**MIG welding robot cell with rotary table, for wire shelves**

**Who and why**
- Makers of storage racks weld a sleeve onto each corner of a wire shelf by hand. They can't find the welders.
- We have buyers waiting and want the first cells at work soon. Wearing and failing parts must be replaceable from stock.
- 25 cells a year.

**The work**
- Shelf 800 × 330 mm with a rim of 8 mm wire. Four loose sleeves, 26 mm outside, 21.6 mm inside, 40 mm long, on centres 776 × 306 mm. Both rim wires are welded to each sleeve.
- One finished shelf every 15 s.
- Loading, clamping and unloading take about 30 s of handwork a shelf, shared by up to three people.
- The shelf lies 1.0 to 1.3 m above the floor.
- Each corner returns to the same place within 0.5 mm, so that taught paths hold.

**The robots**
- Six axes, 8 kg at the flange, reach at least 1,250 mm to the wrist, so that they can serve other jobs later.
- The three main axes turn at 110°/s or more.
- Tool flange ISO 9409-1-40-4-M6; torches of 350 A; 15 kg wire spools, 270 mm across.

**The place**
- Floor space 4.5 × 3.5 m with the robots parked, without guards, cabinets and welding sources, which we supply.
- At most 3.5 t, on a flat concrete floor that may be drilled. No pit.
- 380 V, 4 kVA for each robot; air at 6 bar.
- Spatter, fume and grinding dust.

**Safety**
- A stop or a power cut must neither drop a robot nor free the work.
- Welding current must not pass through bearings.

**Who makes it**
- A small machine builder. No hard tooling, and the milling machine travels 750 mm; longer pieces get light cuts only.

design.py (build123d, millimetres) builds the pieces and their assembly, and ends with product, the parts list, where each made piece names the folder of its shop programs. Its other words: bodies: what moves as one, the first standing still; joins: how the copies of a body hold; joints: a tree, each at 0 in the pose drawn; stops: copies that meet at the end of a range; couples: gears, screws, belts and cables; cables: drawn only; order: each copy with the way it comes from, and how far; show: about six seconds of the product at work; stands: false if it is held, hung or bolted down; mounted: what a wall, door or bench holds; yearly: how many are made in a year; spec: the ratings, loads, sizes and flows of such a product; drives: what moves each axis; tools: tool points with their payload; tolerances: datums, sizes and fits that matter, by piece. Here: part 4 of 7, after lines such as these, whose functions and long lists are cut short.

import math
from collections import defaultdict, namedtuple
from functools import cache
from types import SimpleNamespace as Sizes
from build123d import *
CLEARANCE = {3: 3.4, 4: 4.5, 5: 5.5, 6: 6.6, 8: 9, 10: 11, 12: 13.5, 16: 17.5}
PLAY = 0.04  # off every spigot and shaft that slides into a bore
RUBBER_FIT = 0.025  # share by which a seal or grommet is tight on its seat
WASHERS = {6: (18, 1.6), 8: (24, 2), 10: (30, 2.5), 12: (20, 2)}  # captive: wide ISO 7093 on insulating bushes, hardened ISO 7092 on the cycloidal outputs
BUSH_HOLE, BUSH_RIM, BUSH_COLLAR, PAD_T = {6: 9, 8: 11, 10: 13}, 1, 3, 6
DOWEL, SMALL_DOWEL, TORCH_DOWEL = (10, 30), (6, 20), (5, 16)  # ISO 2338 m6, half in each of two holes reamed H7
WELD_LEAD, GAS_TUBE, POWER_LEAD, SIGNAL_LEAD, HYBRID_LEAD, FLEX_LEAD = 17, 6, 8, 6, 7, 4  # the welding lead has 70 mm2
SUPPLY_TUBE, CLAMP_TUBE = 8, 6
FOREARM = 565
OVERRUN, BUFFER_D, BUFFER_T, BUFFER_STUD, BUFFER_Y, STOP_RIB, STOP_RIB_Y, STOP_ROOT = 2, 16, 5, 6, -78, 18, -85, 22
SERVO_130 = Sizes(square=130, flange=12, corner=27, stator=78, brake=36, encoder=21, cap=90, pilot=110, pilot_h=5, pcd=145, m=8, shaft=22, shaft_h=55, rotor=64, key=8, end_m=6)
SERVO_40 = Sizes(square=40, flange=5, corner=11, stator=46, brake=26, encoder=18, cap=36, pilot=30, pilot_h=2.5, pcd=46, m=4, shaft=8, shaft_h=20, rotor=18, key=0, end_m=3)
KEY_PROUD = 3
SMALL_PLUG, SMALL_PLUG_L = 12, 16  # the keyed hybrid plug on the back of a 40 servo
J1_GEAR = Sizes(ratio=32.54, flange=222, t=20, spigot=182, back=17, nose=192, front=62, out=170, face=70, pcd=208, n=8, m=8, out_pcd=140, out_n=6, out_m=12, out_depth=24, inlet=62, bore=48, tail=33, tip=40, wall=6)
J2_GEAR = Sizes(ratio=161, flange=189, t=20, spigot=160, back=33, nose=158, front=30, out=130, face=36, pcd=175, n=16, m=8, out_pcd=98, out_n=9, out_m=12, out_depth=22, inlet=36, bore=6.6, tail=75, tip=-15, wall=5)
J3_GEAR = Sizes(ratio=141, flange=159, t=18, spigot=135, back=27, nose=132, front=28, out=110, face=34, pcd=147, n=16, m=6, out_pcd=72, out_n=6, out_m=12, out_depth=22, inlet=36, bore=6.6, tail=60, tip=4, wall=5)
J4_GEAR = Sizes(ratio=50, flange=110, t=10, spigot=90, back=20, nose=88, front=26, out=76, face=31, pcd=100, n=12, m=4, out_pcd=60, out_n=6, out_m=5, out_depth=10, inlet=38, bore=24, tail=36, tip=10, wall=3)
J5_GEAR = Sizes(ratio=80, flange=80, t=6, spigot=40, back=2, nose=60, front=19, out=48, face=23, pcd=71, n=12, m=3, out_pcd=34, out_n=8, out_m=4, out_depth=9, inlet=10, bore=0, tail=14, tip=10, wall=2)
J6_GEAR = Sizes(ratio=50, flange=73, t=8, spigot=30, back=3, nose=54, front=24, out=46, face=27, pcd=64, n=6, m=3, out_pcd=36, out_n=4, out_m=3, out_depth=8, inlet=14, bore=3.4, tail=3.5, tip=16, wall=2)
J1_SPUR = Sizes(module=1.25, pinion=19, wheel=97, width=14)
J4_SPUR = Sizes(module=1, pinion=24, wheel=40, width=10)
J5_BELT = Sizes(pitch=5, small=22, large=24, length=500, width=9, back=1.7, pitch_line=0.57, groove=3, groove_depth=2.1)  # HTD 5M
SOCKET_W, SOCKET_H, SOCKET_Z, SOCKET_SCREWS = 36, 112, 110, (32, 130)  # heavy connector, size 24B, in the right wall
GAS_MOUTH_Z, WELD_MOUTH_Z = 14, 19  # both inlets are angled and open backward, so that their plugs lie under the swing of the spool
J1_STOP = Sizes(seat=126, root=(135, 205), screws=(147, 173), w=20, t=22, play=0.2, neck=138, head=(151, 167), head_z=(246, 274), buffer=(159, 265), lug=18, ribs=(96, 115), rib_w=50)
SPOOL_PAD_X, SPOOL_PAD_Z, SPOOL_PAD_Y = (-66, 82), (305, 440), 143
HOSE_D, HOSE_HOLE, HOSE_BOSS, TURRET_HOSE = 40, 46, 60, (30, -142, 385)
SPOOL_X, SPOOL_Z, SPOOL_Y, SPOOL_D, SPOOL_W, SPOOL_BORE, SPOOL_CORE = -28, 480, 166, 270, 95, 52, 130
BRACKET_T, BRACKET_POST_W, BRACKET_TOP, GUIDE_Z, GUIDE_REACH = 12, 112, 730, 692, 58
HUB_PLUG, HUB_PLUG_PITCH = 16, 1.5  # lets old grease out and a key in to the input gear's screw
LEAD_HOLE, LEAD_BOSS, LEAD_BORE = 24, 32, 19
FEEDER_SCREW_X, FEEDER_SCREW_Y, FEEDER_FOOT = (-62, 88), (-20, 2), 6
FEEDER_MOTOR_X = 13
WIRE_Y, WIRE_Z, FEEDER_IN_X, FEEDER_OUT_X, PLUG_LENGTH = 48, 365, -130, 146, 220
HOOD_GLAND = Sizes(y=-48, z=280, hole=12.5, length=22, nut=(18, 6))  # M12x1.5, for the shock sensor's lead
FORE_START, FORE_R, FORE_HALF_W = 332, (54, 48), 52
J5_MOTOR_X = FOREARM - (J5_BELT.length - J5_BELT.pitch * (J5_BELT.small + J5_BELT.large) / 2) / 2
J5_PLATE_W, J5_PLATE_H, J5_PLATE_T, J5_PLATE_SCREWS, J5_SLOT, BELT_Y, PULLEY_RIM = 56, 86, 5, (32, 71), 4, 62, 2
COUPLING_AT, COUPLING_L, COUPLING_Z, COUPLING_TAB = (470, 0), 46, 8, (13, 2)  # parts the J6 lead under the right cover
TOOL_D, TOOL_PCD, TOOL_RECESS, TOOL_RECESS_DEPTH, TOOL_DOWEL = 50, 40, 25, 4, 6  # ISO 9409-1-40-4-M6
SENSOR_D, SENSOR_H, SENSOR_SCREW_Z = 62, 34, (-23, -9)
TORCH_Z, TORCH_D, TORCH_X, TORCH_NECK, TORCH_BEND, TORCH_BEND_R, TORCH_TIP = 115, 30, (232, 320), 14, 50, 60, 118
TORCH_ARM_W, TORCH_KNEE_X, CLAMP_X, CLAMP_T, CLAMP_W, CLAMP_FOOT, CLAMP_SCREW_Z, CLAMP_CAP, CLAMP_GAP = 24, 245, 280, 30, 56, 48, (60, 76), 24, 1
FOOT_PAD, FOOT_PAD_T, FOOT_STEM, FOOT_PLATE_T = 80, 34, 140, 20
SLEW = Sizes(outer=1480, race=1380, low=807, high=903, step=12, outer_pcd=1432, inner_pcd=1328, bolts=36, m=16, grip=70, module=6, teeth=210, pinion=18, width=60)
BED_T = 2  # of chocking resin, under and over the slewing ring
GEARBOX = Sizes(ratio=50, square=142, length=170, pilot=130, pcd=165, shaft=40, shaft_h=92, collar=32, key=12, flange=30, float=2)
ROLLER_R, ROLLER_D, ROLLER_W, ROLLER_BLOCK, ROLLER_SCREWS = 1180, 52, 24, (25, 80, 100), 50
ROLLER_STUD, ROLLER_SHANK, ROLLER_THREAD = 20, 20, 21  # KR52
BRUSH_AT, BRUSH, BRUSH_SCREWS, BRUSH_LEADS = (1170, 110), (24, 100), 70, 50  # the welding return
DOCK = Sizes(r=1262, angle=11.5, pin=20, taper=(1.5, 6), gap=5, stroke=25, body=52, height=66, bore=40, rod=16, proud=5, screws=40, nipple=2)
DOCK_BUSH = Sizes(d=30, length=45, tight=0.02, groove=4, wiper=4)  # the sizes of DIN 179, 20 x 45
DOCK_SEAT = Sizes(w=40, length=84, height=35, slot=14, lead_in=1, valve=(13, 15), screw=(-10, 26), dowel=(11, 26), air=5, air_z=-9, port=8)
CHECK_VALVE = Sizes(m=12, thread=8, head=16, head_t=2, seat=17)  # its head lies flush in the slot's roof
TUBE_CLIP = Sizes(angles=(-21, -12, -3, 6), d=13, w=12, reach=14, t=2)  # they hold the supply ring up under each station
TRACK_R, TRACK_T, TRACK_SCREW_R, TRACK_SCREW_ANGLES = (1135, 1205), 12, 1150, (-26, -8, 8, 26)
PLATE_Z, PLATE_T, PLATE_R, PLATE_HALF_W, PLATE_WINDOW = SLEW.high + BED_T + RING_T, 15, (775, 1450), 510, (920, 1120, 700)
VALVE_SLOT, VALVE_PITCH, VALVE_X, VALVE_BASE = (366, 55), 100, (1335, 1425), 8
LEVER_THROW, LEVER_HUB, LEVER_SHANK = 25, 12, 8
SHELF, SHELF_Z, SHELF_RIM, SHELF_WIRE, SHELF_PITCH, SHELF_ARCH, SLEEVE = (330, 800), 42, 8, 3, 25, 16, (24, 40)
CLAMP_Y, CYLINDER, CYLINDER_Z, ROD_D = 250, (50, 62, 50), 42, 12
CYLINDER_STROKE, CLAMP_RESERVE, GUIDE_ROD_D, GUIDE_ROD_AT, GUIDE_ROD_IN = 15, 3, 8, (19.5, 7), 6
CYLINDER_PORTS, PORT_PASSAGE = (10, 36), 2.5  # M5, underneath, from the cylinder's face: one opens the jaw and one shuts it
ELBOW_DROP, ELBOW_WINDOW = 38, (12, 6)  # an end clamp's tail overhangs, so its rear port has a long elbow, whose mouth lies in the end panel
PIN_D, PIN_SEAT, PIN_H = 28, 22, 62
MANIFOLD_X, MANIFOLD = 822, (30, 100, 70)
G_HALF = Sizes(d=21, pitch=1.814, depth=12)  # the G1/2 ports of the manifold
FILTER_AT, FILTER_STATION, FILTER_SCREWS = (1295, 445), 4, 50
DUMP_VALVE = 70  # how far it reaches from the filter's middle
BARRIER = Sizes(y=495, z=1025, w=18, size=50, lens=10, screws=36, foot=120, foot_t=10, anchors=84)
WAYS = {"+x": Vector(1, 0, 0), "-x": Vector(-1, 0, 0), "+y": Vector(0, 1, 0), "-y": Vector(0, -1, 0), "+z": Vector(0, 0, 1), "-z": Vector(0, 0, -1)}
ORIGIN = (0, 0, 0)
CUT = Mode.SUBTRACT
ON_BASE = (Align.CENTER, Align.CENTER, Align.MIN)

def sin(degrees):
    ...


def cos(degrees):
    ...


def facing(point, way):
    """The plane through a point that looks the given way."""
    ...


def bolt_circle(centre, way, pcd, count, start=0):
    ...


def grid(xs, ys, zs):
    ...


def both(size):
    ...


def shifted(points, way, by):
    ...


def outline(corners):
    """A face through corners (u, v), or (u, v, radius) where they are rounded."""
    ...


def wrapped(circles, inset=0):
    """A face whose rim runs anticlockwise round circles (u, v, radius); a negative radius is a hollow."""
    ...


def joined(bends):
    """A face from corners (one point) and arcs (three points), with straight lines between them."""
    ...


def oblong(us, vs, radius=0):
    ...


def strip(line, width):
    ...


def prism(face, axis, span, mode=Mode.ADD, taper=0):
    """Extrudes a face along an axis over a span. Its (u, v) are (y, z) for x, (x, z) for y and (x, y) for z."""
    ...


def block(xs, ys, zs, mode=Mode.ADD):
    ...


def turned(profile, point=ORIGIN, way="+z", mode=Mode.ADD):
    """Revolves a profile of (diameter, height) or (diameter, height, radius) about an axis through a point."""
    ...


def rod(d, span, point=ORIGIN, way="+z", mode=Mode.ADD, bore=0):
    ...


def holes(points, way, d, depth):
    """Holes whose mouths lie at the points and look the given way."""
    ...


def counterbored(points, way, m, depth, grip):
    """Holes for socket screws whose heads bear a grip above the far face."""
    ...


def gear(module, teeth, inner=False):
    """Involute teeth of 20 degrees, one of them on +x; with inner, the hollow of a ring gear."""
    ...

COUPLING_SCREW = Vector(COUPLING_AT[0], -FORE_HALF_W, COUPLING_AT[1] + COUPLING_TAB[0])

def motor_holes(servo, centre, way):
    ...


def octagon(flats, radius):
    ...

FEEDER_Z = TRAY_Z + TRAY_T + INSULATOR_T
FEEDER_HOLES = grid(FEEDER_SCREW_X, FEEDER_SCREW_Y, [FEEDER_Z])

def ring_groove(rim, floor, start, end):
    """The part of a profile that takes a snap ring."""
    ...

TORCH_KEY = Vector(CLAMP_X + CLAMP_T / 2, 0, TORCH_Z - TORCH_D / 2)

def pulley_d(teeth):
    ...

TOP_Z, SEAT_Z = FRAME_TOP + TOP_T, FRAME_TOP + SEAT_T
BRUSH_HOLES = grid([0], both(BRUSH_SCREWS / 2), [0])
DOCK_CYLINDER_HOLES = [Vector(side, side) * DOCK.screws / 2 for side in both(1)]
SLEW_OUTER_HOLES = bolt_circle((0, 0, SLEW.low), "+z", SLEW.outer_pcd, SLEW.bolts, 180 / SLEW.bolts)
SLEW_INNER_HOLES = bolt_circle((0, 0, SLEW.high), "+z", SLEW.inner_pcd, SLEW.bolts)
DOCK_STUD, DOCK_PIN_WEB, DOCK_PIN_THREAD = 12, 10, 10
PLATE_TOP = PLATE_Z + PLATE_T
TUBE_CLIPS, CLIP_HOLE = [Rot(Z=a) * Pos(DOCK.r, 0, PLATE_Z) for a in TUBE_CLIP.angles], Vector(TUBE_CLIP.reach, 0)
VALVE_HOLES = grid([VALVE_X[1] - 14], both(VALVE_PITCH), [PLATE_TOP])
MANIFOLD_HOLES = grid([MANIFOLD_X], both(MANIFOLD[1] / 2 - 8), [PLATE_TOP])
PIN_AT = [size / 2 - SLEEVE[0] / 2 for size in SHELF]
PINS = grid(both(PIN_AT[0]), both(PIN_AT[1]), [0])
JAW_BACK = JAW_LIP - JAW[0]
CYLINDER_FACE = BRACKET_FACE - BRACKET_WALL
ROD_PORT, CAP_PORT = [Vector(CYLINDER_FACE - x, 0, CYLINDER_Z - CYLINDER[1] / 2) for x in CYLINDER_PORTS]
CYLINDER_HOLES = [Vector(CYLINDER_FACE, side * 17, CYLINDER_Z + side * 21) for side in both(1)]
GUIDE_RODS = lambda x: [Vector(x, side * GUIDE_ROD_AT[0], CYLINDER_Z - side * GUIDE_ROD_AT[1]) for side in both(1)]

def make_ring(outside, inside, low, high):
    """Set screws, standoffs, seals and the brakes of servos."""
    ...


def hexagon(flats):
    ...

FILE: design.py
def make_belt():
    """In the forearm's frame."""
    wheels = [(J5_MOTOR_X, 0, pulley_d(J5_BELT.small) / 2), (FOREARM, 0, pulley_d(J5_BELT.large) / 2)]
    with BuildPart() as part:
        prism(wrapped(wheels, -J5_BELT.back), "y", (BELT_Y + 0.1, BELT_Y + J5_BELT.width - 0.1))
        prism(wrapped(wheels), "y", (BELT_Y, BELT_Y + J5_BELT.width), CUT)
    return part.part


def make_hose_gland():
    with BuildPart() as part:
        turned([(HOSE_D + 1, -10), (HOSE_HOLE - 1, -10), (HOSE_HOLE * (1 + RUBBER_FIT), -8), (HOSE_HOLE * (1 + RUBBER_FIT), 0), (HOSE_BOSS - 4, 0), (HOSE_BOSS - 4, 8, 3), (HOSE_D + 3, 8)])
    return part.part


def make_lead_grommet():
    tight = LEAD_HOLE * (1 + RUBBER_FIT)
    with BuildPart() as part:
        turned([(LEAD_BORE, -8), (LEAD_HOLE - 1, -8), (tight, -6), (tight, 0), (LEAD_BOSS - 2, 0), (LEAD_BOSS - 2, 3, 1), (LEAD_BORE, 3)])
    return part.part


def make_lead_gland():
    end = HOOD_GLAND.length
    with BuildPart() as part:
        turned([(0, -8), (12, -8), (12, 5.5), (16.7, 5.5), (16.7, end - 6), (15.9, end - 5), (12, end), (0, end)])
        prism(hexagon(15), "z", (0, 3.5))
        rod(SIGNAL_LEAD + 0.5, (-8, end), mode=CUT)
    return part.part


def sealing_screw(m, length, head, high, key):
    with BuildPart() as part:
        turned([(0, -length), (m, -length), (m, 0), (head, 0), (head, high), (0, high)])
        prism(hexagon(key), "z", (high, high - 0.6 * key), CUT)
    return part.part


def make_hub_plug():
    """DIN 908, its sealing ring drawn as part of the head."""
    return sealing_screw(HUB_PLUG, 11, 21, 4.5, 8)


def make_vent_screw():
    return sealing_screw(6, 7, 10, 6, 5)


def make_earth_lug():
    with BuildPart() as part:
        prism(wrapped([(0, 0, 5), (10, 0, 3)]), "z", (0, 1))
        rod(6, (9, 20), (0, 0, 3.5), "+x")
        holes([ORIGIN], "-z", 5.3, 1)
    return part.part


def make_collar_bush(m, plate):
    """It keeps a screw off the plate that it passes, and its collar is wider than the screw's washer."""
    sleeve, collar, end = BUSH_HOLE[m] - 0.1, WASHERS[m][0] + 2 * BUSH_RIM, 0.5 - plate
    with BuildPart() as part:
        turned([(m + 0.2, end), (sleeve, end), (sleeve, 0), (collar, 0), (collar, BUSH_COLLAR), (m + 0.2, BUSH_COLLAR)])
    return part.part


def make_lead_coupling():
    """A keyed plug in its socket, on a tab; in the forearm's frame."""
    (x, z), (reach, t), face = COUPLING_AT, COUPLING_TAB, -FORE_HALF_W
    with BuildPart() as part:
        prism(strip(((x, z), (x, z + reach)), SMALL_PLUG), "y", (face, face - t))
        block((x - 4, x + 4), (face - COUPLING_Z, face), (z - 4, z + 4))
        turned([(0, -COUPLING_L / 2), (SMALL_PLUG - 2, -COUPLING_L / 2), (SMALL_PLUG, -10), (SMALL_PLUG, 10), (SMALL_PLUG - 2, COUPLING_L / 2), (0, COUPLING_L / 2)], (x, face - COUPLING_Z, z), "+x")
        holes([COUPLING_SCREW], "+y", CLEARANCE[4], t)
    return part.part


def make_weld_inlet():
    """Its brass socket takes a 13 mm plug from behind, and lies in an insulating body."""
    with BuildPart() as part:
        turned([(0, -25), (WELD_LEAD + 2, -25), (WELD_LEAD + 2, -12), (24, -12), (24, 0), (38, 0), (38, 6), (28, 8), (28, WELD_MOUTH_Z), (0, WELD_MOUTH_Z)])
        turned([(0, -16), (30, -16, 4), (30, 24, 2), (0, 24)], (0, 0, WELD_MOUTH_Z), "-x")
        holes([(-24, 0, WELD_MOUTH_Z)], "-x", 13, 27)
    return part.part


def make_grease_nipple():
    with BuildPart() as part:
        turned([(0, -6), (6, -6), (6, 0), (4.5, 3), (4.5, 7), (6.5, 8.5), (4, 11), (0, 11)])
        prism(hexagon(8), "z", (0, 3.5))
    return part.part


def make_lifting_eye():
    """DIN 580 M12."""
    with BuildPart() as part:
        turned([(0, -20), (12, -20), (12, 0), (30, 0), (24, 9), (0, 9)])
        with Locations(facing((0, 0, 27), "+y")):
            Torus(21, 6)
    return part.part


def make_base_socket():
    """Size 24B: four M4 on 32 x 130."""
    half = SOCKET_W / 2 + 3.5
    with BuildPart() as part:
        prism(oblong(both(half), both(SOCKET_SCREWS[1] / 2 + 5), 4), "z", (0, 4))
        prism(oblong(both(half), both(SOCKET_H / 2 + 3), 4), "z", (4, 28))
        prism(oblong(both(SOCKET_W / 2 - 1), both(SOCKET_H / 2 - 1), 3), "z", (-14, 0))
        prism(oblong(both(SOCKET_W / 2), both(SOCKET_H / 2), 2), "z", (16, 28), CUT)
        block((SOCKET_W / 2 - 3, SOCKET_W / 2), both(3), (16, 28))  # its key
        holes(grid(both(SOCKET_SCREWS[0] / 2), both(SOCKET_SCREWS[1] / 2), [0]), "-z", CLEARANCE[4], 4)
    return part.part


def make_gas_inlet():
    with BuildPart() as part:
        rod(12, (-8, GAS_MOUTH_Z))
        prism(hexagon(19), "z", (0, 5))
        turned([(0, -8), (15, -8, 3), (15, 20, 1), (0, 20)], (0, 0, GAS_MOUTH_Z), "-x")
        holes([(0, 0, -8)], "-z", GAS_TUBE, GAS_MOUTH_Z + 10)
        holes([(-20, 0, GAS_MOUTH_Z)], "-x", GAS_TUBE + 2, 25)
    return part.part


FEEDER_PLATE_Y = (14, 40)
FEEDER_MOTOR_HOLES = grid([FEEDER_MOTOR_X + side * 26 for side in both(1)], [FEEDER_PLATE_Y[1]], [WIRE_Z - 62])


def make_feeder():
    """The four-roll drive plate on its foot, with inlet and Euro socket; in the elbow's frame."""
    low, top, face = FEEDER_Z + FEEDER_FOOT, WIRE_Z + 50, FEEDER_PLATE_Y[1]
    with BuildPart() as part:
        prism(oblong((-75, 100), (-30, 62), 4), "z", (FEEDER_Z, low))
        prism(outline([(-70, low), (96, low), (96, top, 14), (-70, top, 14)]), "y", FEEDER_PLATE_Y)
        for x in (-22, 48):
            for z, d in ((WIRE_Z - 23, 44), (WIRE_Z + 21, 36)):  # drive rolls and pressure rolls
                turned([(0, 0), (d, 0), (d, 16), (d - 8, 16), (d - 10, 12), (16, 12), (14, 22), (0, 22)], (x, face, z), "+y")
        rod(30, (0, 12), (FEEDER_MOTOR_X, face, WIRE_Z - 58), "+y")
        holes(FEEDER_MOTOR_HOLES, "+y", CLEARANCE[6], face - FEEDER_PLATE_Y[0])
        for x in (-62, 88):  # tension levers
            turned([(0, -70), (12, -70), (12, 40), (22, 42), (24, 78, 4), (0, 78)], (x, face + 2, WIRE_Z))
        turned([(0, FEEDER_IN_X), (18, FEEDER_IN_X), (24, FEEDER_IN_X + 20), (24, -60), (0, -60)], (0, WIRE_Y, WIRE_Z), "+x")
        turned([(0, 86), (26, 86), (26, 118), (40, 118), (40, FEEDER_OUT_X), (0, FEEDER_OUT_X)], (0, WIRE_Y, WIRE_Z), "+x")
        holes([(FEEDER_OUT_X, WIRE_Y, WIRE_Z)], "+x", 24, 16)
        holes(shifted(FEEDER_HOLES, "+z", FEEDER_FOOT), "+z", BUSH_HOLE[6], FEEDER_FOOT)
    return part.part


def make_feeder_motor():
    with BuildPart() as part:
        prism(strip(((FEEDER_MOTOR_X, WIRE_Z - 50), (FEEDER_MOTOR_X, WIRE_Z - 10)), 76), "y", (-52, FEEDER_PLATE_Y[0]))
        turned([(0, 10), (58, 10), (58, 50), (70, 52), (70, 138, 12), (0, 138)], (FEEDER_MOTOR_X, -22, WIRE_Z))
        holes([(p.X, FEEDER_PLATE_Y[0], p.Z) for p in FEEDER_MOTOR_HOLES], "+y", 6, 12)
    return part.part


def make_torch_plug():
    """The torch cable's Euro plug and its kink guard."""
    with BuildPart() as part:
        turned([(0, -14), (24, -14), (24, 0), (46, 0), (46, 22), (38, 26), (46, 60, 60), (44, 110), (32, 125), (25, PLUG_LENGTH), (0, PLUG_LENGTH)])
    return part.part


def make_shock_sensor():
    with BuildPart() as part:
        turned([(0, -3), (TOOL_RECESS - PLAY, -3), (TOOL_RECESS - PLAY, 0), (SENSOR_D - 6, 0), (SENSOR_D - 6, 8), (SENSOR_D, 10), (SENSOR_D, SENSOR_H, 2), (0, SENSOR_H)])
        counterbored(bolt_circle((0, 0, SENSOR_H), "+z", TOOL_PCD, 4, 45), "+z", 6, SENSOR_H, 12)
        holes(grid([0], SENSOR_SCREW_Z, [SENSOR_H]), "+z", 6, 15)
        turned([(0, -6), (TOOL_DOWEL - 1, -6), (TOOL_DOWEL - 0.02, -5), (TOOL_DOWEL - 0.02, 0), (0, 0)], (TOOL_PCD / 2, 0, 0))
    return part.part


NECK_START, NUT_L, NECK_STRAIGHT, NOZZLE_L = TORCH_X[1], 14, 30, 70
BEND_END = Vector(NECK_START + NECK_STRAIGHT + TORCH_BEND_R * sin(TORCH_BEND), 0, TORCH_Z - TORCH_BEND_R * (1 - cos(TORCH_BEND)))
TORCH_WAY = Vector(cos(TORCH_BEND), 0, -sin(TORCH_BEND))
NOZZLE_AT = BEND_END + TORCH_WAY * (TORCH_TIP - NOZZLE_L)


def make_torch_body():
    """Its shoulder and its keyway set it in the clamp."""
    (back, front), (x, _, z) = TORCH_X, TORCH_KEY
    with BuildPart() as part:
        turned([(0, back), (24, back), (TORCH_D + 6, back + 14), (TORCH_D + 6, CLAMP_X), (TORCH_D, CLAMP_X), (TORCH_D, front), (0, front)], (0, 0, TORCH_Z), "+x")
        prism(strip(((x - 1, 0), (x + 1, 0)), TORCH_DOWEL[0] + 0.01), "z", (z, z + TORCH_DOWEL[1] / 2 + 1), CUT)
    return part.part


def make_torch_nut():
    with BuildPart() as part:
        prism(Pos(0, TORCH_Z) * hexagon(22), "x", (NECK_START, NECK_START + NUT_L))
        rod(TORCH_NECK, (NECK_START, NECK_START + NUT_L), (0, 0, TORCH_Z), "+x", CUT)
    return part.part


def make_torch_neck():
    with BuildPart() as part:
        with BuildLine() as path:
            straight = Line((NECK_START, 0, TORCH_Z), (NECK_START + NECK_STRAIGHT, 0, TORCH_Z))
            TangentArc(straight @ 1, BEND_END, tangent=(1, 0, 0))
            Line(BEND_END, NOZZLE_AT)
        with BuildSketch(facing((NECK_START, 0, TORCH_Z), "+x")):
            Circle(TORCH_NECK / 2)
        sweep(path=path.wire())
    return part.part


def make_torch_nozzle():
    """The gas nozzle, with the contact tip inside."""
    with BuildPart() as part:
        turned([(0, 0), (19, 0), (19, 14), (22, 15), (22, NOZZLE_L - 18), (17, NOZZLE_L), (14, NOZZLE_L), (18, 30), (8, 30), (6, NOZZLE_L - 2), (0, NOZZLE_L - 2)])
    return part.part


HUB_Z, HUB_THREAD = SPOOL_Y - SPOOL_PAD_Y - BRACKET_T, 16


def make_spool_axle():
    """z = 0 on the bracket."""
    end = HUB_Z + SPOOL_W
    with BuildPart() as part:
        turned([(0, -BRACKET_T), (12, -BRACKET_T), (12, 0), (36, 0), (36, HUB_Z - 4), (20, HUB_Z - 4), (20, end), (30, end), (30, end + 8), (0, end + 8)])
    return part.part


def make_spool_hub():
    end = HUB_Z + SPOOL_W
    with BuildPart() as part:
        turned([(20.1, HUB_Z - 4), (72, HUB_Z - 4), (72, HUB_Z), (SPOOL_BORE, HUB_Z), (SPOOL_BORE, end + HUB_THREAD), (38, end + HUB_THREAD), (38, end), (20.1, end)])
    return part.part


def make_spool_nut():
    with BuildPart() as part:
        prism(octagon(78, 12), "z", (0, 13))
        rod(SPOOL_BORE, (0, 13), mode=CUT)
    return part.part


def make_spool():
    """D270, one of its flanges ribbed outside."""
    rim, web = 9, 3
    side = [(SPOOL_BORE + 0.4, 0), (SPOOL_CORE, 0), (SPOOL_CORE, rim - web), (SPOOL_D - 14, rim - web), (SPOOL_D - 14, 0), (SPOOL_D, 0), (SPOOL_D, rim), (SPOOL_CORE + 8, rim)]
    with BuildPart() as part:
        turned(side + [(d, SPOOL_W - z) for d, z in reversed(side)])
        with BuildSketch(Plane.XY.offset(SPOOL_W - rim + web)):
            with PolarLocations((SPOOL_CORE + SPOOL_D - 14) / 4, 30):
                Rectangle((SPOOL_D - SPOOL_CORE - 10) / 2, 3)
        extrude(amount=rim - web - 1)
    return part.part


def make_wire_coil():
    return make_ring(SPOOL_D - 22, SPOOL_CORE + 8, 9, SPOOL_W - 9)


def make_wire_guide():
    with BuildPart() as part:
        turned([(0, -BRACKET_T), (12, -BRACKET_T), (12, 0), (20, 0), (20, GUIDE_REACH + 14, 3), (0, GUIDE_REACH + 14)])
    return part.part


def make_levelling_foot():
    """Its pad swivels on the stem. Its sole is set on a dab of epoxy grout, which holds it to the floor and needs no tool under the post;
    the table's weight alone gives 7.4 kNm of friction against the 5.2 of its drive's peak
    """
    with BuildPart() as part:
        turned([(0, 0), (FOOT_PAD, 0, 4), (FOOT_PAD, FOOT_PAD_T - 8, 6), (34, FOOT_PAD_T), (20, FOOT_PAD_T), (20, FOOT_STEM), (0, FOOT_STEM)])
    return part.part


SLEW_BALLS, SLEW_BORE = (SLEW.low + SLEW.high) / 2, SLEW.module * (SLEW.teeth + 4)


def make_slewing_ring_outer():
    top = SLEW.high - SLEW.step
    with BuildPart() as part:
        turned([(SLEW.race, SLEW.low), (SLEW.outer, SLEW.low), (SLEW.outer, top), (SLEW.race, top), (SLEW.race, SLEW_BALLS + 12), (SLEW.race + 24, SLEW_BALLS + 12), (SLEW.race + 24, SLEW_BALLS - 12), (SLEW.race, SLEW_BALLS - 12)])
        counterbored([(p.X, p.Y, top) for p in SLEW_OUTER_HOLES], "+z", SLEW.m, top - SLEW.low, SLEW.grip)
    return part.part


def make_slewing_ring_inner():
    low, race, bore = SLEW.low + SLEW.step, SLEW.race - 0.1, SLEW_BORE
    with BuildPart() as part:
        turned([(0, low), (race, low), (race, SLEW_BALLS - 11.95), (race + 24, SLEW_BALLS - 11.95), (race + 24, SLEW_BALLS + 11.95), (race, SLEW_BALLS + 11.95), (race, SLEW.high), (bore, SLEW.high), (bore, low + SLEW.width), (0, low + SLEW.width)])
        prism(gear(SLEW.module, SLEW.teeth, inner=True), "z", (low, low + SLEW.width), CUT)
        holes(SLEW_INNER_HOLES, "+z", SLEW.m, 28)
    return part.part


def resin_bed(outside, inside, z, screws):
    """It takes up what welding and cutting have bent a plate, so that the race stays flat."""
    with BuildPart() as part:
        rod(outside, (z, z + BED_T), bore=inside)
        holes([(p.X, p.Y, z) for p in screws], "-z", CLEARANCE[SLEW.m], BED_T)
    return part.part


def make_lower_bed():
    return resin_bed(SLEW.outer, SLEW.race, SEAT_Z, SLEW_OUTER_HOLES)


def make_upper_bed():
    return resin_bed(SLEW.race - 1, SLEW_BORE, SLEW.high, SLEW_INNER_HOLES)


def make_gearbox():
    """Its flange lies at z = 0, the output looks up and the motor hangs under it."""
    half, end = GEARBOX.square / 2, -GEARBOX.length
    with BuildPart() as part:
        prism(Rot(Z=45) * oblong(both(half), both(half), 10), "z", (-GEARBOX.flange, 0))
        rod(GEARBOX.square - 4, (end, -GEARBOX.flange))
        prism(oblong(both(half), both(half), 10), "z", (end, end + 30))
        rod(GEARBOX.pilot, (0, 12))
        turned([(0, end), (SERVO_130.pilot, end), (SERVO_130.pilot, end + 8), (40.1, end + 8), (40.1, end + 60), (70.1, end + 60), (70.1, end + 80), (90.1, end + 80), (90.1, -20), (55.1, -20), (55.1, 12), (0, 12)], mode=CUT)
        holes(bolt_circle(ORIGIN, "+z", GEARBOX.pcd, 4), "+z", CLEARANCE[10], GEARBOX.flange)
        holes(motor_holes(SERVO_130, (0, 0, end), "-z"), "-z", 8, 18)
    return part.part


def make_gearbox_output():
    low, radius = 80.05 - GEARBOX.length, GEARBOX.shaft / 2
    with BuildPart() as part:
        turned([(0, low), (90, low), (90, -20.05), (55, -20.05), (55, GEARBOX.collar), (GEARBOX.shaft - 0.02, GEARBOX.collar), (GEARBOX.shaft - 0.02, GEARBOX.shaft_h), (0, GEARBOX.shaft_h)])
        block((0, radius + KEY_PROUD), both(GEARBOX.key / 2 - 0.01), (GEARBOX.collar + 4, GEARBOX.shaft_h - 4))
        holes([(0, 0, GEARBOX.shaft_h)], "+z", 12, 28)
    return part.part


def make_gearbox_input():
    end = -GEARBOX.length
    socket = (end + 10, end + SERVO_130.shaft_h)
    with BuildPart() as part:
        turned([(0, end + 10), (40, end + 10), (40, end + 60.05), (70, end + 60.05), (70, end + 79.95), (0, end + 79.95)])
        rod(SERVO_130.shaft, socket, mode=CUT)
        block((0, SERVO_130.shaft / 2 + KEY_PROUD + 0.3), both(SERVO_130.key / 2), socket, CUT)
    return part.part


def make_roller_stud():
    """KR52: a ground shank of 20 h7, then M20x1.5; z = 0 on the block."""
    end = -ROLLER_SHANK - ROLLER_THREAD
    with BuildPart() as part:
        turned([(0, end), (ROLLER_STUD, end), (ROLLER_STUD, 0), (36, 0), (36, 3), (28, 3), (28, ROLLER_W - 1), (36, ROLLER_W - 1), (36, ROLLER_W + 2), (0, ROLLER_W + 2)])
    return part.part


def make_roller():
    side = [(28.05, 3.05), (37, 3.05), (37, 1), (ROLLER_D, 1, 1)]
    with BuildPart() as part:
        turned(side + [(c[0], ROLLER_W + 2 - c[1], *c[2:]) for c in reversed(side)])
    return part.part


BRUSH_H, BRUSH_LEAD_Z = PLATE_Z - TRACK_T - TOP_Z - PAD_T, 30


def make_brush_holder():
    """It hides the brush's spring, and has a socket for each of two return leads; z = 0 on its pad."""
    across, along = BRUSH[0] / 2, BRUSH[1] / 2
    with BuildPart() as part:
        prism(oblong(both(across + 6), both(along + 6), 4), "z", (0, BRUSH_H - 16))
        block(both(across), both(along), (BRUSH_H - 60, BRUSH_H), CUT)
        for y in both(BRUSH_LEADS / 2):
            rod(22, (across + 6, across + 24), (0, y, BRUSH_LEAD_Z), "-x")
        holes(BRUSH_HOLES, "-z", 8, 20)
    return part.part


def make_brush():
    """Bevelled for the joints of the track."""
    along = BRUSH[1] / 2
    with BuildPart() as part:
        prism(outline([(-along, BRUSH_H - 60), (along, BRUSH_H - 60), (along, BRUSH_H - 3), (along - 6, BRUSH_H), (6 - along, BRUSH_H), (-along, BRUSH_H - 3)]), "x", both(BRUSH[0] / 2))
    return part.part


def make_light_barrier():
    """Sender and receiver look alike. The lens looks to +y, and the lead leaves below."""
    half = BARRIER.size / 2
    with BuildPart() as part:
        block(both(BARRIER.w / 2), both(half), both(half))
        rod(BARRIER.lens, (half - 1, half + 1), way="+y")
        holes(grid([BARRIER.w / 2], [0], both(BARRIER.screws / 2)), "+x", CLEARANCE[4], BARRIER.w)
    return part.part


DOCK_PISTON, DOCK_ROD_END = (-52, -40), -DOCK.height - DOCK.stroke - DOCK.proud


def make_dock_cylinder():
    """A compact cylinder with a through rod; it hangs from z = 0, under the guide block."""
    half = DOCK.body / 2
    with BuildPart() as part:
        prism(oblong(both(half), both(half), 5), "z", (-DOCK.height, 0))
        rod(DOCK.bore, (DOCK_PISTON[0], DOCK_PISTON[1] + DOCK.stroke), mode=CUT)
        rod(DOCK.rod + 0.06, (-DOCK.height, 0), mode=CUT)
        holes(DOCK_CYLINDER_HOLES, "+z", CLEARANCE[5], DOCK.height)
    return part.part


def make_dock_rod():
    """It is hollow, and the air fitting seals on its flat lower end."""
    with BuildPart() as part:
        rod(DOCK.bore - 0.06, DOCK_PISTON)
        rod(DOCK.rod, (DOCK_ROD_END, DOCK.proud))
        rod(DOCK_SEAT.air, (DOCK_ROD_END, DOCK.proud), mode=CUT)
        holes([(0, 0, DOCK.proud)], "+z", 10, DOCK_STUD + 3)
        holes([(0, 0, DOCK_ROD_END)], "-z", 6, DOCK_SEAT.port)
    return part.part

def make_dock_bush():
    """A groove outside takes the grease through a hole to one inside."""
    outside, (low, high) = DOCK_BUSH.d + DOCK_BUSH.tight, [(DOCK_BUSH.length + side * DOCK_BUSH.groove) / 2 for side in both(1)]
    with BuildPart() as part:
        turned([(DOCK.pin + 2, 0), (outside - 1, 0), (outside, 2), *ring_groove(outside, outside - 2, low, high), (outside, DOCK_BUSH.length),
                (DOCK.pin, DOCK_BUSH.length), *ring_groove(DOCK.pin, DOCK.pin + 2, high, low), (DOCK.pin, 1)])
        holes([(outside / 2, 0, DOCK_BUSH.length / 2)], "+x", 3, outside / 2)
    return part.part


def make_air_nipple():
    """Its face seals on the check valve of a socket."""
    with BuildPart() as part:
        turned([(DOCK_SEAT.air, -8), (10, -8), (10, 0), (14, 0), (14, DOCK.nipple), (DOCK_SEAT.air, DOCK.nipple)])
    return part.part


def make_check_valve():
    """It tightens on the sealing ring under its head, and is turned by a key through its mouth."""
    seat_z, end = -CHECK_VALVE.head_t, -CHECK_VALVE.head_t - CHECK_VALVE.thread
    with BuildPart() as part:
        turned([(DOCK_SEAT.air, end), (CHECK_VALVE.m, end), (CHECK_VALVE.m, seat_z), (CHECK_VALVE.head, seat_z), (CHECK_VALVE.head, 0), (DOCK_SEAT.air, 0)])
    return part.part


FITTING_L, FITTING_THREAD, FITTING_D = 18, 5, {5: 10, 6: 11}


def make_air_fitting(m, tube):
    """It seals under its shoulder, and is turned by a key through its mouth."""
    body, bore = FITTING_D[m], m - 2.5
    with BuildPart() as part:
        turned([(bore, -FITTING_THREAD), (m, -FITTING_THREAD), (m, 0), (body, 0), (body, FITTING_L - 3), (body - 1, FITTING_L), (tube, FITTING_L), (tube, 4), (bore, 4)])
    return part.part


def make_clamp_elbow():
    """Its long stem turns in its body; the mouth looks to +x."""
    body, knee = FITTING_D[5], (0, 0, ELBOW_DROP)
    with BuildPart() as part:
        turned([(0, -FITTING_THREAD), (5, -FITTING_THREAD), (5, 0), (body, 0), (body, ELBOW_DROP + body / 2, 3), (0, ELBOW_DROP + body / 2)])
        rod(body - 0.5, (0, FITTING_L), knee, "+x")
        holes([(0, 0, -FITTING_THREAD)], "-z", PORT_PASSAGE, ELBOW_DROP + FITTING_THREAD + 1)
        holes([(FITTING_L, 0, ELBOW_DROP)], "+x", CLAMP_TUBE, FITTING_L)
    return part.part


def make_tube_clip():
    """It hangs from z = 0, and the tube runs along y."""
    d, half = TUBE_CLIP.d, TUBE_CLIP.w / 2
    with BuildPart() as part:
        prism(oblong(both(d / 2), (-d, 0), d / 2 - 1), "y", both(half))
        block((0, TUBE_CLIP.reach + half), both(half), (-TUBE_CLIP.t, 0))
        rod(SUPPLY_TUBE, both(half), (0, 0, -d / 2), "+y", CUT)
        holes([CLIP_HOLE], "+z", CLEARANCE[6], TUBE_CLIP.t)
    return part.part


CYLINDER_BORE, PISTON_T, CYLINDER_HEAD = 32, 14, 12
CYLINDER_AXIS = (0, 0, CYLINDER_Z)


def guided_piston(span, play, mode=Mode.ADD):
    rod(CYLINDER_BORE + play, span, CYLINDER_AXIS, "+x", mode)
    prism(strip([(p.Y, p.Z) for p in GUIDE_RODS(0)], GUIDE_ROD_D + play), "x", span, mode)


def make_cylinder():
    """A double-acting compact cylinder with two guide rods; in the bracket's frame."""
    back, head, (width, height, _) = CYLINDER_FACE - CYLINDER[2], CYLINDER_FACE - CYLINDER_HEAD, CYLINDER
    cap = head - PISTON_T - CYLINDER_STROKE
    with BuildPart() as part:
        prism(oblong(both(width / 2), (CYLINDER_Z - height / 2, CYLINDER_Z + height / 2), 7), "x", (back, CYLINDER_FACE))
        guided_piston((cap, head), 0.06, CUT)
        holes([ROD_PORT, CAP_PORT], "-z", 5, FITTING_THREAD + 1)
        for port, end in ((ROD_PORT, head), (CAP_PORT, cap)):
            prism(strip(((port.X, port.Z + FITTING_THREAD + 1), (end, CYLINDER_Z - CYLINDER_BORE / 2 + 2)), PORT_PASSAGE), "y", both(PORT_PASSAGE / 2), CUT)
        holes([(CYLINDER_FACE, 0, CYLINDER_Z)], "+x", ROD_D + 0.06, CYLINDER_HEAD)
        holes(GUIDE_RODS(CYLINDER_FACE), "+x", GUIDE_ROD_D + 0.06, CYLINDER_HEAD)
        holes(CYLINDER_HOLES, "+x", 5, 10)
        holes(grid([back], both(17), [CYLINDER_Z + side * 22 for side in both(1)]), "-x", 8, 4)
        holes(grid([back], both(21), [CYLINDER_Z + side * 8 for side in both(1)]), "-x", 5, 4)
    return part.part


def make_cylinder_rod():
    """In the clamp's frame."""
    front = CYLINDER_FACE - CYLINDER_HEAD - CLAMP_RESERVE
    with BuildPart() as part:
        guided_piston((front - PISTON_T, front), 0)
        rod(ROD_D, (front, JAW_BACK), CYLINDER_AXIS, "+x")
        for p in GUIDE_RODS(0):
            rod(GUIDE_ROD_D - 0.02, (front, JAW_BACK + GUIDE_ROD_IN), p, "+x")
        holes([(JAW_BACK, 0, CYLINDER_Z)], "+x", 6, 13)
    return part.part


VALVE_Y = [VALVE_PITCH * (k - 1.5) for k in range(4)]
LEVER_AT = (VALVE_X[1] - 16, PLATE_TOP + VALVE_BASE + 34)
VALVE_PORTS, VALVE_TUBE_Y = [(x, PLATE_TOP + VALVE_BASE + z) for x, z in ((1372, 24), (1390, 12))], 24


def make_valve_bank():
    """Four hand valves with their fittings on a base strip; in the station's frame."""
    top, half, (x, z) = PLATE_TOP + VALVE_BASE, LEVER_SHANK / 2 + 0.03, LEVER_AT
    throw = wrapped([(x, z, half), (x + 20 * sin(LEVER_THROW), z + 20 * cos(LEVER_THROW), half), (x, z + 20, half)])
    with BuildPart() as part:
        block(VALVE_X, both(VALVE_SLOT[0] / 2 - 6), (PLATE_TOP, top))
        for y in VALVE_Y:
            block((VALVE_X[0] + 5, VALVE_X[1] - 2), (y - 13, y + 13), (top, z))
            turned([(0, 0), (25, 0), (24, 10), (20, 14), (0, 14)], (x, y, z))
            prism(throw, "y", (y - half, y + half), CUT)
            rod(LEVER_HUB + 0.06, both(LEVER_HUB / 2 + 0.03), (x, y, z), "+y", CUT)
            for u, v in VALVE_PORTS:
                turned([(0, -31), (11, -31), (14, -20), (14, 20), (11, 31), (0, 31)], (u, y, v), "+y")
        holes(VALVE_HOLES, "-z", CLEARANCE[6], VALVE_BASE)
    return part.part


def make_valve_lever():
    """Thrown outward, it shuts its clamps; a detent holds it at both ends."""
    with BuildPart() as part:
        rod(LEVER_HUB, both(LEVER_HUB / 2), way="+y")
        turned([(0, 0), (LEVER_SHANK, 0), (LEVER_SHANK, 28), (15, 32), (13, 54, 4), (0, 54)])
    return part.part


MANIFOLD_PORTS = grid([MANIFOLD_X - MANIFOLD[0] / 2], both(22), [PLATE_TOP + MANIFOLD[2] - 22])


def make_manifold_plug():
    return sealing_screw(G_HALF.d, G_HALF.depth - 2, 26, 3, 10)


def make_air_manifold():
    depth, width, height = MANIFOLD
    with BuildPart() as part:
        block((MANIFOLD_X - depth / 2, MANIFOLD_X + depth / 2), both(width / 2), (PLATE_TOP, PLATE_TOP + height))
        holes(MANIFOLD_HOLES, "-z", CLEARANCE[6], height)
        holes(MANIFOLD_PORTS, "-x", G_HALF.d, G_HALF.depth)
    return part.part


def make_air_filter():
    """Filter, regulator, gauge, oiler and a lockable valve that shuts off and vents all clamps, hanging from z = 0."""
    with BuildPart() as part:
        block(both(14), both(FILTER_SCREWS / 2 + 10), (-3, 0))
        block((-17, -14), both(FILTER_SCREWS / 2 + 10), (-34, 0))
        prism(oblong(both(22), both(46), 5), "z", (-78, -34))
        for y in both(23):
            turned([(0, -160), (8, -160), (8, -148), (34, -146, 12), (36, -78), (0, -78)], (0, y, 0))
        rod(42, (22, 44), (0, -23, -56), "+x")
        prism(oblong(both(15), (-DUMP_VALVE, -45), 3), "z", (-72, -40))
        rod(20, (15, 28), (0, 12 - DUMP_VALVE, -56), "-x")
        holes(grid([0], both(FILTER_SCREWS / 2), [0]), "+z", CLEARANCE[6], 3)
    return part.part


def make_shelf():
    """The work: a wire shelf with a sleeve at each corner; z = 0 on the fixture's top."""
    x, y = [size / 2 - SHELF_RIM / 2 for size in SHELF]
    count, wire = int((SHELF[1] - 2 * SLEEVE[0]) / SHELF_PITCH), SHELF_WIRE
    arch = joined([[Vector(side * x, SHELF_Z + lift), Vector(0, SHELF_Z + lift + SHELF_ARCH), Vector(-side * x, SHELF_Z + lift)] for side, lift in ((1, wire / 2), (-1, -wire / 2))])
    with BuildPart() as part:
        for side in both(1):
            rod(SHELF_RIM, both(PIN_AT[1]), (side * x, 0, SHELF_Z), "+y")
            rod(SHELF_RIM, both(PIN_AT[0]), (0, side * y, SHELF_Z), "+x")
        with Locations(*[(p.X, p.Y, PIN_SEAT) for p in PINS]):
            Cylinder(SLEEVE[0] / 2 + 1, SLEEVE[1], align=ON_BASE)
            Cylinder(SLEEVE[0] / 2 - 1.2, SLEEVE[1], align=ON_BASE, mode=CUT)
        cross = Solid.extrude(Plane.XZ.offset(-wire / 2) * arch, (0, -wire, 0))
        add([Pos(Y=SHELF_PITCH * (k - (count - 1) / 2)) * cross for k in range(count)])
        for u in (-0.6, -0.2, 0.2, 0.6):
            rod(wire + 1, both(PIN_AT[1] - 20), (u * x, 0, SHELF_Z + SHELF_ARCH * (1 - u * u) - 2), "+y")
    return part.part


# ---------------------------------------------------------------- where every copy lies, and the order in which they go together
PLACES, BODIES, SCREWS, HOUSINGS = defaultdict(list), defaultdict(list), {}, {}
JOINS, JOINTS, END_STOPS, COUPLES, DRIVES, TOOLS, CABLES, MOUNTED = [], [], [], [], [], [], [], []
HERE = Location()


class Link(namedtuple("Link", "body frame")):
    """A body and a frame on it."""

    def point(self, local):
        return [round(v, 4) for v in (self.frame * Pos(local)).position]

    def way(self, local):
        return [round(v, 6) for v in (self.frame * Pos(WAYS[local] if isinstance(local, str) else local)).position - self.frame.position]

    def at(self, place, body=None):
        return Link(body or self.body, self.frame * place)

    def put(self, piece, place=HERE):
        PLACES[piece].append(self.frame * place)
        BODIES[self.body].append(name := f"{piece}-{len(PLACES[piece])}")
        return name

    def joint(self, name, moves, point, way, kind="hinge", **more):
        JOINTS.append({"name": name, "type": kind, "on": self.body, "moves": moves.body, "at": self.point(point), "axis": self.way(way), **more})


class Bench(list):
    """Steps of assembly."""

    def fit(self, copies, link=None, way=None, travel=0):
        self.append({"put": [copies] if isinstance(copies, str) else copies, **({"from": link.way(way), "travel": travel} if link else {})})
        return copies

    def screws(self, link, m, length, points, way, kind="Screw", travel=0, aside=None):
        """Where the way out is barred, aside gives the further moves for a screw's point."""
        piece = f"{kind} M{m}x{length}"
        if standard := {"Screw": "ISO4762", "Button screw": "ISO7380", "Set screw": "ISO4026"}.get(kind):
            SCREWS[piece] = f"{standard} M{m}x{length}"
        names = [link.put(piece, on(p, way)) for p in points]
        if aside:
            self.extend({"put": [name], "path": [link.way(move) for move in (WAYS[way] * (length + 5), *aside(p))]} for name, p in zip(names, points))
        else:
            self.fit(names, link, way, travel or length + 5)

    def dowels(self, link, size, points, way, host):
        """Each is pressed half into its host."""
        SCREWS[piece := "Dowel {}x{}".format(*size)] = "ISO2338 {}x{}".format(*size)
        join("press", host, *self.fit([link.put(piece, on(p, way) * Pos(Z=-size[1] / 2)) for p in points], link, way, size[1]))

    def group(self, name, steps, link, way, travel):
        self.append({"group": name, "steps": steps})
        self.fit("@" + name, link, way, travel)


def on(point, way="+z", turn=0):
    return facing(point, way).location * Rot(Z=turn)


def join(kind, first, *others):
    JOINS.extend([first, other, kind] for other in others)


def fit_servo(name, size, link, place, turn=0):
    """Puts a servo's four parts, and gives their names and the rotor's link. The plugs look the way of turn."""
    rotor, HOUSINGS[name] = link.at(place, name + " rotor"), link.at(place * Rot(Z=turn))
    parts = [HOUSINGS[name].put(size + part) for part in ("", " brake", " encoder")] + [rotor.put(size + " rotor")]
    link.at(place).joint(rotor.body, rotor, ORIGIN, "+z")
    return parts, rotor


def couple(follows, drive, ratio, between, **more):
    COUPLES.append({"follows": follows, "drive": drive, "ratio": ratio, "between": between, **more})


def cable(d, *stations, finish="black rubber"):
    """A line through stations (link, point, way); where the way is left out, it runs on evenly."""
    points, through = [Vector(link.point(point)) for link, point, *_ in stations], []
    for k, (link, point, *way) in enumerate(stations):
        heading = Vector(link.way(*way)) if way else (points[k] - points[k - 1]).normalized() + (points[k + 1] - points[k]).normalized()
        through.append([link.body, link.point(point), [round(v, 4) for v in heading.normalized()]])
    CABLES.append({"d": d, "finish": finish, "through": through})


def power_plug(name, servo):
    return HOUSINGS[name], (servo.square * 0.625, 0, -servo.stator - 12), "-x"


def hybrid_plug(name):
    return HOUSINGS[name], (SMALL_PLUG_L, 0, -SERVO_40.stator - SERVO_40.brake - SERVO_40.encoder - 1), "-x"


def encoder_plug(name, servo):
    return HOUSINGS[name], (servo.cap / 2 + 12, 0, -servo.stator - servo.brake - servo.encoder / 2), "-x"


GEARING = [J1_GEAR.ratio * J1_SPUR.wheel / J1_SPUR.pinion, J2_GEAR.ratio, J3_GEAR.ratio, J4_GEAR.ratio * J4_SPUR.wheel / J4_SPUR.pinion, J5_GEAR.ratio * J5_BELT.large / J5_BELT.small, J6_GEAR.ratio]
MOTOR_TORQUE, EFFICIENCY = [2.39, 5, 5, 0.48, 0.32, 0.32], 0.8
J1_END = 180 - round(sum(math.degrees(math.asin(y / J1_STOP.head[0])) for y in (J1_STOP.w / 2 + BUFFER_T, J1_STOP.lug / 2)))
GEAR_RATED, GEAR_PEAK = [490, 1000, 412, 51, 29, 7], [1225, 2500, 1029, 127, 56, 23]
